Hand-over note, after the visit to the mail-order tool house

They want a pair of dividers for their leather, wood and light metal catalogue, 50,000 a year. Their customers scratch circles, step off equal distances and run stitch lines along a leather edge. The tools they buy now lose their setting halfway round a circle.

What they need:
- Circles up to 300 mm across, so the points must open to 150 mm. Shut, the points must meet within 1 mm in every direction, for narrow stitch lines.
- The width can be set against a rule to 0.25 mm with bare fingers, and stays there through a full circle.
- One hand swings the arc, twirling the tool between finger and thumb.
- The points scratch mild steel and can be resharpened.
- Not over 300 mm long when shut, to fit their tool rolls, and not over 180 g.

Rough use to allow for: 20 N along the tool on the planted point, 20 N sideways on the moving point when it snags, and 30 N sideways at the top of the grip. People will also force the setting against its end stops; allow 0.4 N·m if it is something they turn. Their acceptance test opens and shuts the tool fully 10,000 times.

It lives on benches and in damp sheds, and gets a wipe of oil at best. Nothing has to fit onto it, and no standard applies that we know of.

Cost: 5 dollars at our gate, packed. Above that they stay with their present supplier.

Our side: we are a maker of steel hand tools. The tool room can take on two large new press tools for this job, no more. Assembly is by hand at the bench, with simple fixtures.

**Design reasoning**

**How long, and how wide it opens**

The 150 mm span and the 300 mm tool roll set the legs. With 150 mm from pivot to point, a 150 mm span needs 60 degrees between the legs, and the points meet the work at a poor slant. With 200 mm it needs 44 degrees. With 250 mm the angle is better still, but the head and grip take another 65 mm and the tool is 315 mm long. I take 200 mm.

**A pivot without play**

The obvious joint is a rivet through two overlapping legs. Flat legs 2.5 mm thick then lie in two planes and their points miss by 2.5 mm, against 1 mm allowed, unless each leg is joggled. Wear in the rivet hole also shows at the points.

I put both legs in one plane instead, rocking on a grooved spool. Each leg has a hollow round seat of 8 mm diameter on the spool's 7.9 mm waist. A C-shaped bow spring clasps the legs from outside, above the pivot. Its squeeze presses the seats onto the waist, so wear is taken up, and it also turns the points apart. A coil spring between the legs would open them but would not hold the joint together.

The spool's flanges, 15.5 mm across, guide the faces of the legs. The groove is 2.53 mm wide for a 2.5 mm leg. That 0.03 mm acts over about 13 mm of guided length, so at 200 mm each point can be pushed about 0.46 mm sideways. With 0.05 mm of play the two points could miss each other by about 1.5 mm, against 1 mm allowed. To hold 0.03 mm, the groove and the legs' faces must be ground, and legs and spools sorted by size so that none binds.

**Setting to a quarter of a millimetre**

A curved wing with a clamp screw is cheap, but at 38 mm from the pivot, 0.25 mm at the points is only 0.05 mm at the wing. Tightening the clamp can shift it more than that. I use a cross screw and a knurled nut.

The screw, M5 x 0.8, is fast in an anchor post on one leg and slides through a guide post on the other. The nut pushes a loose sleeve, the sleeve pushes the guide post, and the legs close. The bow opens them when the nut turns back. Each post must swivel 26 degrees in its leg over the full travel, or the straight screw would bind.

The posts sit 37.5 mm below the pivot. One turn then moves the points 4.3 mm when shut and 4.7 mm wide open. On an 18 mm wheel, 0.25 mm is at least 3 mm of rim (0.25 / 4.7 x 56.5), which fingers can manage. Posts 60 mm down would be finer, but full travel would grow from 32 to about 52 mm, with 65 turns and a screw 20 mm longer.

The thread's lead angle is about 3 degrees, below any likely friction angle, so the nut stays put. The bow loads one flank of the thread, so there is no backlash. Pressing the tool down spreads the legs against the nut: wide open, 20 N gives at most 20 x 88.5 / 30.5 = 58 N along the screw, and the bow adds about 10 N.

The screw is 75 mm long. A ball on its end stops the nut with the points 177 mm apart. Closing stops when the points touch.

**Legs that scratch steel and survive a snag**

A 20 N snag bends a leg across its thin side. The worst section is at the post hole, where 7.2 mm of width is left: 20 x 162.5 / (7.2 x 2.5² / 6) = 433 MPa. Annealed C45 would take a bend there. The points have to be hard anyway, so I harden the whole leg, to about 50 HRC. A 3.5 mm leg would be stiffer, but two of them add 34 g and take the tool over 180 g.

At 100,000 legs a year, blanking from strip is the cheap way. The leg is symmetrical through its thickness, so one die makes both hands and the second leg is simply turned over. That leaves the other large press tool for the bow. The blank ends 1.5 mm beyond the finished point, so the tip is blunt in hardening and is ground sharp afterwards.

**The bow**

The notches for its ends are 27.1 mm apart when shut and 20.5 mm wide open. The bow must still squeeze wide open, or it and the spool fall out, so I curl it 20 degrees further than it sits. I estimate 31 N wide open and 95 N shut, still to be tested.

It is spring steel strip 1 mm thick, 36 mm outside, pierced and curled soft, then hardened and tempered to 48 HRC. The crown carries the most bending and also has the handle's hole. Shut, the net section there sees about 95 x 30 / (17.75 x 1² / 6) = 960 MPa, against a yield near 1450 MPa. The hole therefore has 1.8 mm corner radii, because a crack would start at a sharp one. A slot in each end straddles the leg and keeps the bow from sliding off sideways.

**Small pieces at a small price**

Five dollars rules out turning everything from bar. The handle, both posts, the sleeve and the ball are cold headed from C10C wire, and the screw is cut from it, with rolled threads on handle and screw. Only the spool and the nut are turned, from free-cutting steel; the spool is case hardened, since hard legs rock on it.

The handle is 7 mm across and 30 mm long, knurled for the twirl. Its M4 stud passes through the crown to a nut inside the bow, and two flats carry the twirl into the strip.

I buy the M4 nut (ISO 4032) and the two M3 large washers (ISO 7093) that sit under the posts' rolled tails. Posts and bought parts are zinc plated, the other small parts and the bow are blackened, and the legs are bright and oiled.

**Putting it together**

1. Put each post through its leg, add the washer and roll the hollow tail over it.
2. Bolt the handle to the bow, with thread locker.
3. Take two legs and a spool of matching size, hold the spool between the legs in a fixture and snap the bow over their upper ends into the notches.
4. Pass the screw through the guide post and lock it into the anchor post.
5. Add the sleeve and the nut, then the ball with thread locker. The nut drags the ball in its unscrewing direction when it is forced open.

**Against the brief**

- Span of 150 mm: met, 177 mm.
- Points meeting within 1 mm: to be tested. They touch when left alone, but pushed to opposite ends of the side play they miss by 2 x 200 x 0.03 / 13 = 0.92 mm. So close a groove can bind on the ground legs, which is why legs and spools are sorted by size, and that adds bench time. Only 0.08 mm is left for warped legs and points ground off the middle, so both must still be measured on finished legs.
- Setting to 0.25 mm: met, by at least 3 mm of rim movement.
- Keeping the setting through a circle: to be tested. Downward pressure is held by the nut, but I estimate that an inward pull of 1.7 to 2.5 N at a point lifts the guide post off the sleeve. A point dragged round a circle can meet more than that, so this stays open: a stiffer bow, or a second nut that locks the guide post from its inner side, must be worked out before release.
- One-handed arc: to be tested. With 0.1 mm of play in the bow's slots the handle rocks between one and two degrees each way.
- Scratching mild steel, and resharpening: to be tested; the leg is hard throughout.
- Length: met, 265 mm shut. Mass: met, 155 g.
- Rough loads: missed by my estimate at the handle, the rest to be tested on whole tools. The leg's sum is above. On the handle, 30 N lifts one side of its seat with 30 x 30 / 3.5 = 257 N, against an estimated 1.5 kN of nut preload. Pushed in the plane of the legs, wide open, the handle also lifts one end of the bow with about 30 x 62 / 20.5 = 91 N, and some 50 N may free an end, so I expect a miss there until deeper notches or a stronger squeeze hold the bow better. Forcing the nut shut with 0.4 N·m puts about 0.4 / (0.2 x 0.005) = 400 N on the screw; the posts' rolled tails, and the ball's thread locker at the open stop, have still to be calculated for that torque.
- 10,000 full strokes: missed by my low estimate. My life estimates for the edge of the crown's hole run from 8,000 to 40,000, and I expect one spot there to yield slightly at the first closing, so this is the least certain target. The low estimate falls short, so before release the strip must be made wider beside the hole, by an amount still to be worked out together with the force of the stiffer bow; it costs some steel and a few grams. The model still has the unwidened strip. Whole tools with the wider one must then be run through the 10,000 strokes.
- Damp sheds: to be tested. The posts and bought parts have zinc, but the bright legs and the blackened parts depend on their film of oil, which may never be renewed; they need a more lasting coat, not chosen yet.
- Cost of 5 dollars: not costed. One leg die for both hands, headed small parts and bought washers and nut serve it; grinding the legs, and sorting them and the spools, works against it.
- Two large press tools and bench assembly: met.

Two more weak spots remain. Wide open, a pull of about 100 N on the handle would take the bow off, by estimate; deeper notches or a stronger squeeze must cure that, and neither is in the model yet. And the full travel is 40 turns, so for a large change the user pinches the legs and spins the free nut.

design.py (build123d, millimetres) builds the pieces and their assembly, and ends with product, the parts list, where each made piece names the folder of its shop programs. Its other words: bodies: what moves as one, the first standing still; joins: how the copies of a body hold; joints: a tree, each at 0 in the pose drawn; stops: copies that meet at the end of a range; loops: pins that close a linkage; springs: their two ends; order: each copy with the way it comes from, and how far; show: about six seconds of the product at work; set: formed after fitting; yearly: how many are made in a year; spec: the ratings, loads, sizes and flows of such a product.

FILE: design.py
"""Bow spring dividers, 8 inch: two legs rock on a spool, a bow spring opens them, a knurled nut closes them."""
from math import asin, atan, degrees, pi, radians, sqrt, tan

from build123d import *


# Leg: pivot at the origin, point toward -y, outer edge toward +x, z = 0 halfway through
LEG_L, LEG_W, LEG_T = 200, 12, 2.5  # hardened through, tempered flat between plates, then ground on both faces
INNER = 1.5  # pivot to inner edge
OUTER = INNER + LEG_W
KNEE, TIP_W = 124, 2.6  # the taper runs from the knee to this width at the blank's end
POINT_STOCK = 1.5  # ground off the blank's end
FACE_BEVEL, EDGE_BEVEL, POINT_ANGLE = 11, 30, 36
BEVELS = ((0, FACE_BEVEL), (90 - POINT_ANGLE, EDGE_BEVEL))  # heading and slope of the point's facets, on both faces
HORN_L, HORN_ARC = 19, 45
CORNER_R, LIP_R = 1.2, 0.5
SEAT_D = 8
NOTCH, NOTCH_R = (OUTER, 4.3), 1.25  # the bow's end rocks in it
POST_DOWN = 37.5
POST_AT = (INNER + LEG_W / 2, -POST_DOWN)
POST_HOLE = 4.8
SIDE_PLAY = 0.03  # at most, of the ground leg in the spool's groove: legs and spools are sorted by size
OPEN = 15.9  # each leg from the middle

# Spool
FLANGE_D, FLANGE_T, FLANGE_EDGE = 15.5, 2, 0.4
GROOVE_W = LEG_T + SIDE_PLAY  # waist and flanks are ground in one plunge
WAIST_D = SEAT_D - 0.1

# Bow spring: about its own centre, crown toward +y
BOW_R, BOW_T = 18, 1  # C75S, curled soft, then hardened and tempered to 48 HRC
BOW_W, BOW_TAPER = 22, 8.5  # width at the crown; each edge falls toward the ends at this angle
EAR_L, EAR_R = 4.5, 3  # two ears at each end straddle the leg
SLOT_W = LEG_T + 0.1
BOW_FREE = 20  # curled so many degrees further than it sits: it squeezes with about 30 N wide open and 95 N shut

# Handle and its ISO 4032 M4 nut: z = 0 on the bow's crown. The shoulder is a saddle of the bow's radius
HANDLE_D, HANDLE_L, HANDLE_EDGE = 7, 30, 1
STUD_D, STUD_PITCH, STUD_L = 4, 0.7, 6
NECK_D, NECK_W, NECK_H = 4.8, 4.1, 0.5  # flats on the stud carry the twirl into the bow
EYE_L, EYE_W, EYE_R = 5.6, NECK_W + 0.15, 1.8
HEX_AF, HEX_H = 7, 3.2

# Posts: z = 0 on the leg's face. The hollow tail is rolled over a washer that stands on the journal's shoulder, so that the post swivels
POST_D, POST_H, POST_EDGE = 10, 12, 0.4
SCREW_H = POST_H / 2
JOURNAL_D, JOURNAL_L = POST_HOLE - 0.1, LEG_T + 0.1
TAIL_D, TAIL_BORE, TAIL_L, RIVET_D, RIVET_H = 3.1, 2.1, 2.4, 4.6, 0.5
WASHER_BORE, WASHER_D, WASHER_T = 3.2, 9, 0.8  # ISO 7093 M3

# Adjuster: M5 x 0.8 in anchor post, nut and ball
SCREW_D, PITCH, SCREW_L, SCREW_EDGE = 5, 0.8, 75, 0.5
TAP_DRILL = SCREW_D - PITCH
SCREW_PAST = 3  # the screw's end beyond the anchor post's axis
CLEAR_D, SINK_D = 5.2, 7.5  # plain bores, and the guide post's 90 degree seat for the sleeve's nose
SLEEVE_D, SLEEVE_L, NOSE_D = 9, 6.5, 6
NOSE_L = (SLEEVE_D - NOSE_D) / 2
HUB_L, WHEEL_D, WHEEL_W, WHEEL_EDGE = 4.5, 18, 5.5, 0.5
MOUTH_D = 6  # countersink of the thread in nut and anchor post
NUT_L = HUB_L + WHEEL_W
EDGE = 0.3
BALL_D, BALL_FLAT = 10, 4
BALL_IN = SCREW_D  # the screw's length in the ball
BALL_THREAD, BALL_HOLE = BALL_IN + 1.5 * PITCH, BALL_IN + 3 * PITCH

# Diamond knurl of handle and nut, drawn as sunk diamonds
KNURL_PITCH, KNURL_ROW, KNURL_DEPTH = 1.5, 1.2, 0.25
DIAMOND_W, DIAMOND_L = 1.2, 2.7

UP, DOWN = (Align.CENTER, Align.CENTER, Align.MIN), (Align.CENTER, Align.CENTER, Align.MAX)
CROSS_HOLE = Plane((POST_D / 2, 0, SCREW_H), z_dir=(1, 0, 0))


def turned(x, y, angle):
    """A point turned about the origin."""
    return Vector(x, y).rotate(Axis.Z, angle)


def rims(part):
    """The round edges from bottom to top."""
    return part.edges().filter_by(GeomType.CIRCLE).sort_by(Axis.Z)


def knurl(d, start, end):
    """The diamonds that are rolled into a grip between two heights, in staggered rows."""
    count, rows = round(pi * d / KNURL_PITCH), int((end - start) / KNURL_ROW) - 1
    first = (start + end - (rows - 1) * KNURL_ROW) / 2
    with BuildPart() as diamond:
        with BuildSketch(Plane.YZ.offset(d / 2)) as mouth:
            Polygon((DIAMOND_W / 2, 0), (0, DIAMOND_L / 2), (-DIAMOND_W / 2, 0), (0, -DIAMOND_L / 2))
        loft([mouth.sketch.face(), Vertex(d / 2 - KNURL_DEPTH, 0, 0)], ruled=True)
    return [Pos(Z=first + row * KNURL_ROW) * Rot(Z=360 * (k + row / 2) / count) * diamond.part for row in range(rows) for k in range(count)]


# Where the open legs hold the posts and the bow
POST = turned(*POST_AT, OPEN)
ROCK = turned(*NOTCH, OPEN)
BOW_MID = BOW_R - BOW_T / 2
BOW_Y = ROCK.Y + sqrt(BOW_MID**2 - ROCK.X**2)
BOW_ANGLE = 180 - degrees(asin(ROCK.X / BOW_MID))  # from the crown to the notch, where the band runs out straight
SLOT_ROOT = sqrt(NOTCH_R**2 - (BOW_T / 2) ** 2)  # the slot's root bears on the notch's floor
BOW_END = SLOT_ROOT + EAR_L


def leg_outline():
    end = -LEG_L - POINT_STOCK
    with BuildSketch() as outline:
        with BuildLine():
            Polyline((INNER, 0), (INNER, end), (INNER + TIP_W, end), (OUTER, -KNEE), (OUTER, HORN_L))
            RadiusArc((INNER, 0), (OUTER, HORN_L), HORN_ARC)
        make_face()
        corners = outline.vertices().sort_by(Axis.Y)
        fillet([corners[0], corners[1], corners[-1]], CORNER_R)
        Circle(SEAT_D / 2, mode=Mode.SUBTRACT)
        with Locations(NOTCH):
            Circle(NOTCH_R, mode=Mode.SUBTRACT)
        fillet(outline.vertices().filter_by_position(Axis.Y, -SEAT_D, SEAT_D), LIP_R)
    return outline.sketch


def make_leg():
    with BuildPart() as leg:
        extrude(leg_outline(), amount=LEG_T / 2, both=True)
        with Locations(POST_AT):
            Hole(POST_HOLE / 2)
        for heading, bevel in BEVELS:
            edge = Pos(INNER, -LEG_L) * Rot(Z=heading)
            split(bisect_by=Plane(edge * Rot(X=bevel)), keep=Keep.BOTTOM)
            split(bisect_by=Plane(edge * Rot(X=-bevel)), keep=Keep.TOP)
    return leg.part


def make_spool():
    with BuildPart() as spool:
        Cylinder(FLANGE_D / 2, GROOVE_W + 2 * FLANGE_T)
        chamfer(rims(spool), FLANGE_EDGE)
        with BuildSketch():
            Circle(FLANGE_D / 2)
            Circle(WAIST_D / 2, mode=Mode.SUBTRACT)
        extrude(amount=GROOVE_W / 2, both=True, mode=Mode.SUBTRACT)
    return spool.part


def neck():
    """The section of the handle's neck: round, with two flats."""
    with BuildSketch() as section:
        Circle(NECK_D / 2)
        Rectangle(2 * NECK_D, NECK_W, mode=Mode.INTERSECT)
    return section.sketch


def make_bow():
    end = Plane.YZ.rotated((0, 0, BOW_ANGLE))
    with BuildPart() as bow:
        with BuildSketch(Plane.YZ):
            with Locations((BOW_MID, 0)):
                Rectangle(BOW_T, BOW_W + 1)
        revolve(axis=Axis.Z, revolution_arc=BOW_ANGLE)
        extrude(bow.faces().filter_by(end), amount=BOW_END)
        split(bisect_by=Plane(Pos(0, BOW_MID, BOW_W / 2) * Rot(X=BOW_TAPER)), keep=Keep.BOTTOM)
        split(bisect_by=Plane.XY, keep=Keep.TOP)
        fillet(bow.faces().filter_by(end)[0].edges().sort_by(Axis.Z)[-1], EAR_R)
        with Locations(Rot(Z=BOW_ANGLE) * Pos(-SLOT_ROOT - EAR_L / 2, BOW_MID)):
            Box(EAR_L, 2 * BOW_T, SLOT_W, mode=Mode.SUBTRACT)
        mirror(about=Plane.XY)
        mirror(about=Plane.YZ)
        with BuildSketch(Plane.XZ):
            RectangleRounded(EYE_L, EYE_W, EYE_R)
        extrude(amount=-BOW_R, mode=Mode.SUBTRACT)
    return bow.part


def make_handle():
    with BuildPart() as handle:
        with Locations((0, 0, -NECK_H)):
            Cylinder(HANDLE_D / 2, NECK_H + HANDLE_L, align=UP)
        fillet(rims(handle)[-1], HANDLE_EDGE)
        with Locations((0, 0, -BOW_R)):
            Cylinder(BOW_R, BOW_W, rotation=(90, 0, 0), mode=Mode.SUBTRACT)
        extrude(neck(), amount=NECK_H, both=True)
        Cylinder(STUD_D / 2, STUD_L, align=DOWN)
        chamfer(rims(handle)[0], EDGE)
        add(knurl(HANDLE_D, EDGE, HANDLE_L - HANDLE_EDGE), mode=Mode.SUBTRACT)
    return handle.part


def post_body(riveted):
    """A post without its cross hole: with the rolled head, or with the tail that forms it."""
    with BuildPart() as post:
        Cylinder(POST_D / 2, POST_H, align=UP)
        chamfer(rims(post)[-1], POST_EDGE)
        Cylinder(JOURNAL_D / 2, JOURNAL_L, align=DOWN)
        Cylinder(TAIL_D / 2, JOURNAL_L + (WASHER_T if riveted else TAIL_L), align=DOWN)
        if riveted:
            with Locations((0, 0, -JOURNAL_L - WASHER_T)):
                Cylinder(RIVET_D / 2, RIVET_H, align=DOWN)
            fillet(rims(post)[0], RIVET_H / 2)
        with Locations((0, 0, -JOURNAL_L)):
            Cylinder(TAIL_BORE / 2, TAIL_L, align=DOWN, mode=Mode.SUBTRACT)
    return post.part


def make_anchor_post(riveted=True):
    with BuildPart() as post:
        add(post_body(riveted))
        with Locations(CROSS_HOLE):
            CounterSinkHole(SCREW_D / 2, MOUTH_D / 2, counter_sink_angle=90)
    return post.part


def make_guide_post(riveted=True):
    with BuildPart() as post:
        add(post_body(riveted))
        with Locations(CROSS_HOLE):
            CounterSinkHole(CLEAR_D / 2, SINK_D / 2, counter_sink_angle=90)
    return post.part


def make_screw():
    with BuildPart() as screw:
        Cylinder(SCREW_D / 2, SCREW_L, align=UP)
        chamfer(rims(screw), SCREW_EDGE)
    return screw.part


def make_sleeve():
    with BuildPart() as sleeve:
        Cylinder(SLEEVE_D / 2, SLEEVE_L, align=UP)
        chamfer(rims(sleeve)[0], NOSE_L)
        chamfer(rims(sleeve)[-1], EDGE)
        Hole(CLEAR_D / 2)
    return sleeve.part


def make_nut():
    with BuildPart() as nut:
        with Locations((0, 0, HUB_L)):
            Cylinder(WHEEL_D / 2, WHEEL_W, align=UP)
        chamfer(rims(nut), WHEEL_EDGE)
        Cylinder(SLEEVE_D / 2, HUB_L, align=UP)
        chamfer(rims(nut)[0], EDGE)
        with Locations(Plane.XY.offset(NUT_L), Plane.YX):
            CounterSinkHole(SCREW_D / 2, MOUTH_D / 2, counter_sink_angle=90)
        add(knurl(WHEEL_D, HUB_L, NUT_L), mode=Mode.SUBTRACT)
    return nut.part


def make_ball():
    with BuildPart() as ball:
        Sphere(BALL_D / 2)
        split(bisect_by=Plane.XY.offset(-BALL_FLAT))
        with Locations((0, 0, -BALL_FLAT)):
            Cylinder(SCREW_D / 2, BALL_THREAD, align=UP, mode=Mode.SUBTRACT)
            Cylinder(TAP_DRILL / 2, BALL_HOLE, align=UP, mode=Mode.SUBTRACT)
    return ball.part


def make_washer():
    with BuildPart() as washer:
        Cylinder(WASHER_D / 2, WASHER_T, align=UP)
        Hole(WASHER_BORE / 2)
    return washer.part


def make_handle_nut():
    with BuildPart() as nut:
        Cylinder(HEX_AF / sqrt(3), HEX_H, align=UP)
        chamfer(rims(nut), HEX_AF / sqrt(3) - HEX_AF / 2)
        with BuildSketch():
            RegularPolygon(HEX_AF / 2, 6, major_radius=False)
        extrude(amount=HEX_H, mode=Mode.INTERSECT)
        Hole(STUD_D / 2)
    return nut.part


# Places along the handle and the screw
CROWN = BOW_Y + BOW_R
HEX_Y = BOW_Y + sqrt((BOW_R - BOW_T) ** 2 - (HEX_AF / 2) ** 2)
SCREW_Z = LEG_T / 2 + SCREW_H
SCREW_X = -POST.X - SCREW_PAST
SLEEVE_X = POST.X + (POST_D - SINK_D + NOSE_D) / 2
NUT_X = SLEEVE_X + SLEEVE_L
BALL_X = SCREW_X + SCREW_L - BALL_IN + BALL_FLAT

HEEL = turned(INNER, -LEG_L + LEG_T / 2 / tan(radians(FACE_BEVEL)), OPEN).Y
DROP = BOW_W / 2 + BOW_T / 2 * tan(radians(BOW_TAPER))
LEAN = degrees(atan((DROP - LEG_T / 2) / (CROWN - HEEL)))
POSE = Pos(0, CROWN) * Rot(X=LEAN) * Pos(0, -CROWN, DROP)


def on_screw(x):
    return POSE * Pos(x, POST.Y, SCREW_Z) * Rot(Y=90)


if __name__ == "__main__":
    leg, washer = make_leg(), make_washer()
    assembly = Compound(children=[
        POSE * make_spool(),  # Spool-1
        POSE * Rot(Z=-OPEN) * Rot(Y=180) * leg,  # Leg-1
        POSE * Rot(Z=OPEN) * leg,  # Leg-2
        POSE * Pos(0, BOW_Y) * make_bow(),  # Bow spring-1
        POSE * Pos(0, CROWN) * Rot(X=-90) * make_handle(),  # Handle-1
        POSE * Pos(0, HEX_Y) * Rot(X=90) * Rot(Z=30) * make_handle_nut(),  # Handle nut-1
        POSE * Pos(-POST.X, POST.Y, LEG_T / 2) * make_anchor_post(),  # Anchor post-1
        POSE * Pos(POST.X, POST.Y, LEG_T / 2) * make_guide_post(),  # Guide post-1
        *[POSE * Pos(x, POST.Y, LEG_T / 2 - JOURNAL_L - WASHER_T) * washer for x in (-POST.X, POST.X)],  # Washer
        on_screw(SCREW_X) * make_screw(),  # Adjusting screw-1
        on_screw(SLEEVE_X) * make_sleeve(),  # Thrust sleeve-1
        on_screw(NUT_X) * make_nut(),  # Adjusting nut-1
        on_screw(BALL_X) * make_ball(),  # End ball-1
    ])

# The nut runs in until the points meet, and out to the ball, where they span 177 mm
SHUT = -degrees(atan(INNER / LEG_L))
RUN_IN = 2 * (POST.X - turned(*POST_AT, SHUT).X)
RUN_OUT = BALL_X - BALL_FLAT - NUT_X - NUT_L
TURN_IN, TURN_OUT = -360 * RUN_IN / PITCH, 360 * RUN_OUT / PITCH

POINT = turned(INNER, -LEG_L, OPEN)
BOW_TIP = turned(SLOT_ROOT, BOW_MID, -BOW_ANGLE) + (0, BOW_Y)
RIGHT, CROWNWARD, FRONT = Vector(1, 0, 0), Vector(0, 1, 0).rotate(Axis.X, LEAN), Vector(0, 0, 1).rotate(Axis.X, LEAN)
HEADED, TURNED = "cold-heading steel C10C", "free-cutting steel 11SMnPb30"
BLACK, PLATED = "blackened steel", "zinc steel"


def at(x, y, z=0):
    return (POSE * Pos(x, y, z)).position


def thread(start, end, male=False, d=SCREW_D, pitch=PITCH):
    return [{"male": male, "d": d, "pitch": pitch, "from": start, "to": end}]


def riveting(leg, post, washer):
    return [{"put": [leg]}, {"put": [post], "from": FRONT, "travel": 10}, {"put": [washer], "from": -FRONT, "travel": 5}]


product = {
    "name": "Bow spring dividers",
    "yearly": 50000,
    "pieces": {
        "Leg": {"folder": "leg", "material": "steel C45", "finish": "brushed steel"},
        "Spool": {"folder": "spool", "material": TURNED, "finish": BLACK},
        "Bow spring": {"folder": "bow", "material": "spring steel", "finish": BLACK},
        "Handle": {"folder": "handle", "material": HEADED, "finish": BLACK,
                   "threads": thread([0, 0, -STUD_L], [0, 0, -NECK_H - STUD_PITCH], True, STUD_D, STUD_PITCH)},
        "Handle nut": {"bought": "ISO4032 M4", "finish": PLATED},
        "Anchor post": {"folder": "anchor_post", "material": HEADED, "finish": PLATED, "set": True,
                        "threads": thread([-POST_D / 2, 0, SCREW_H], [POST_D / 2, 0, SCREW_H])},
        "Guide post": {"folder": "guide_post", "material": HEADED, "finish": PLATED, "set": True},
        "Washer": {"bought": "large plain washer ISO 7093 M3, 3.2 x 9 x 0.8", "material": "mild steel S235", "finish": PLATED},
        "Adjusting screw": {"folder": "screw", "material": HEADED, "finish": BLACK, "threads": thread([0, 0, 0], [0, 0, SCREW_L], True)},
        "Thrust sleeve": {"folder": "sleeve", "material": HEADED, "finish": BLACK},
        "Adjusting nut": {"folder": "nut", "material": TURNED, "finish": BLACK, "threads": thread([0, 0, 0], [0, 0, NUT_L])},
        "End ball": {"folder": "ball", "material": HEADED, "finish": BLACK,
                     "threads": thread([0, 0, -BALL_FLAT], [0, 0, BALL_THREAD - BALL_FLAT])},
    },
    "bodies": {
        # Spool and bow don't touch: the legs carry both, and the bow centres itself between its notches
        "head": ["Spool-1", "Bow spring-1", "Handle-1", "Handle nut-1"],
        "left leg": ["Leg-1"],
        "right leg": ["Leg-2"],
        "screw": ["Anchor post-1", "Washer-1", "Adjusting screw-1", "End ball-1"],
        "guide": ["Guide post-1", "Washer-2"],
        "nut": ["Adjusting nut-1", "Thrust sleeve-1"],  # the sleeve is loose on the screw, pinched against the nut by the bow
    },
    "joins": [
        ["Anchor post-1", "Washer-1", "stake"], ["Guide post-1", "Washer-2", "stake"],
        # The bow is spread over the horns; its squeeze keeps its ends in the notches, where they rock
        ["Bow spring-1", "Leg-1", "snap"], ["Bow spring-1", "Leg-2", "snap"],
        # These three are screwed together, and the glue is thread locker
        ["Adjusting screw-1", "Anchor post-1", "glue"], ["End ball-1", "Adjusting screw-1", "glue"], ["Handle nut-1", "Handle-1", "glue"],
    ],
    "joints": [
        {"name": "left pivot", "type": "hinge", "on": "head", "moves": "left leg", "at": at(0, 0), "axis": FRONT},
        {"name": "right pivot", "type": "hinge", "on": "head", "moves": "right leg", "at": at(0, 0), "axis": FRONT},
        {"name": "swivel", "type": "hinge", "on": "left leg", "moves": "screw", "at": at(-POST.X, POST.Y), "axis": FRONT},
        {"name": "feed", "type": "slide", "on": "screw", "moves": "guide", "at": at(POST.X, POST.Y, SCREW_Z), "axis": RIGHT},
        {"name": "adjust", "type": "screw", "on": "screw", "moves": "nut", "at": at(NUT_X, POST.Y, SCREW_Z), "axis": RIGHT,
         "pitch": PITCH, "range": [TURN_IN, TURN_OUT]},
    ],
    "loops": [
        {"between": ["right leg", "guide"], "at": at(POST.X, POST.Y), "axis": FRONT},
        # The sleeve's nose only pushes on its seat: pinched legs leave it, and spring back to the setting
        {"between": ["guide", "nut"], "at": at(SLEEVE_X, POST.Y, SCREW_Z), "axis": RIGHT},
    ],
    "stops": [
        {"joint": "adjust", "at": TURN_IN, "between": ["Leg-1", "Leg-2"]},
        {"joint": "adjust", "at": TURN_OUT, "between": ["Adjusting nut-1", "End ball-1"]},
    ],
    "springs": [{"copy": "Bow spring-1", "from": ["left leg", at(-BOW_TIP.X, BOW_TIP.Y)], "to": ["right leg", at(BOW_TIP.X, BOW_TIP.Y)]}],
    "order": [
        {"group": "left", "steps": riveting("Leg-1", "Anchor post-1", "Washer-1")},
        {"group": "right", "steps": riveting("Leg-2", "Guide post-1", "Washer-2")},
        {"group": "bow", "steps": [{"put": ["Bow spring-1"]}, {"put": ["Handle-1"], "from": CROWNWARD, "travel": 10},
                                   {"put": ["Handle nut-1"], "from": -CROWNWARD, "travel": 6}]},
        {"put": ["Spool-1"]},  # a fixture holds spool and legs, against the bow, until the nut is on
        {"put": ["@left"], "from": -RIGHT, "travel": 20},
        {"put": ["@right"], "from": RIGHT, "travel": 20},
        {"put": ["@bow"], "from": CROWNWARD, "travel": 25},
        {"put": ["Adjusting screw-1"], "from": RIGHT, "travel": 50},
        {"put": ["Thrust sleeve-1"], "from": RIGHT, "travel": 35},
        {"put": ["Adjusting nut-1"], "from": RIGHT, "travel": 30},
        {"put": ["End ball-1"], "from": RIGHT, "travel": 10},
    ],
    "show": [
        {"move": {"adjust": TURN_IN}, "seconds": 2},
        {"move": {"adjust": TURN_OUT}, "seconds": 3},
        {"move": {"adjust": 0}, "seconds": 1},
    ],
    "spec": {
        "work": [{"drive": "adjust", "by": "finger", "out": "feed", "travel": RUN_IN + RUN_OUT}],
        "loads": [{"on": "Leg-1", "newtons": 20, "way": CROWNWARD, "at": at(-POINT.X, POINT.Y)},  # the planted point
                  {"on": "Leg-2", "newtons": 20, "way": FRONT, "at": at(POINT.X, POINT.Y)},  # the scribing point snags
                  {"on": "Handle-1", "newtons": 30, "way": FRONT, "at": at(0, CROWN + HANDLE_L)},  # a thumb leans on the handle
                  {"joint": "adjust", "newton_metres": 0.4}],  # the nut is forced against a stop
    },
}
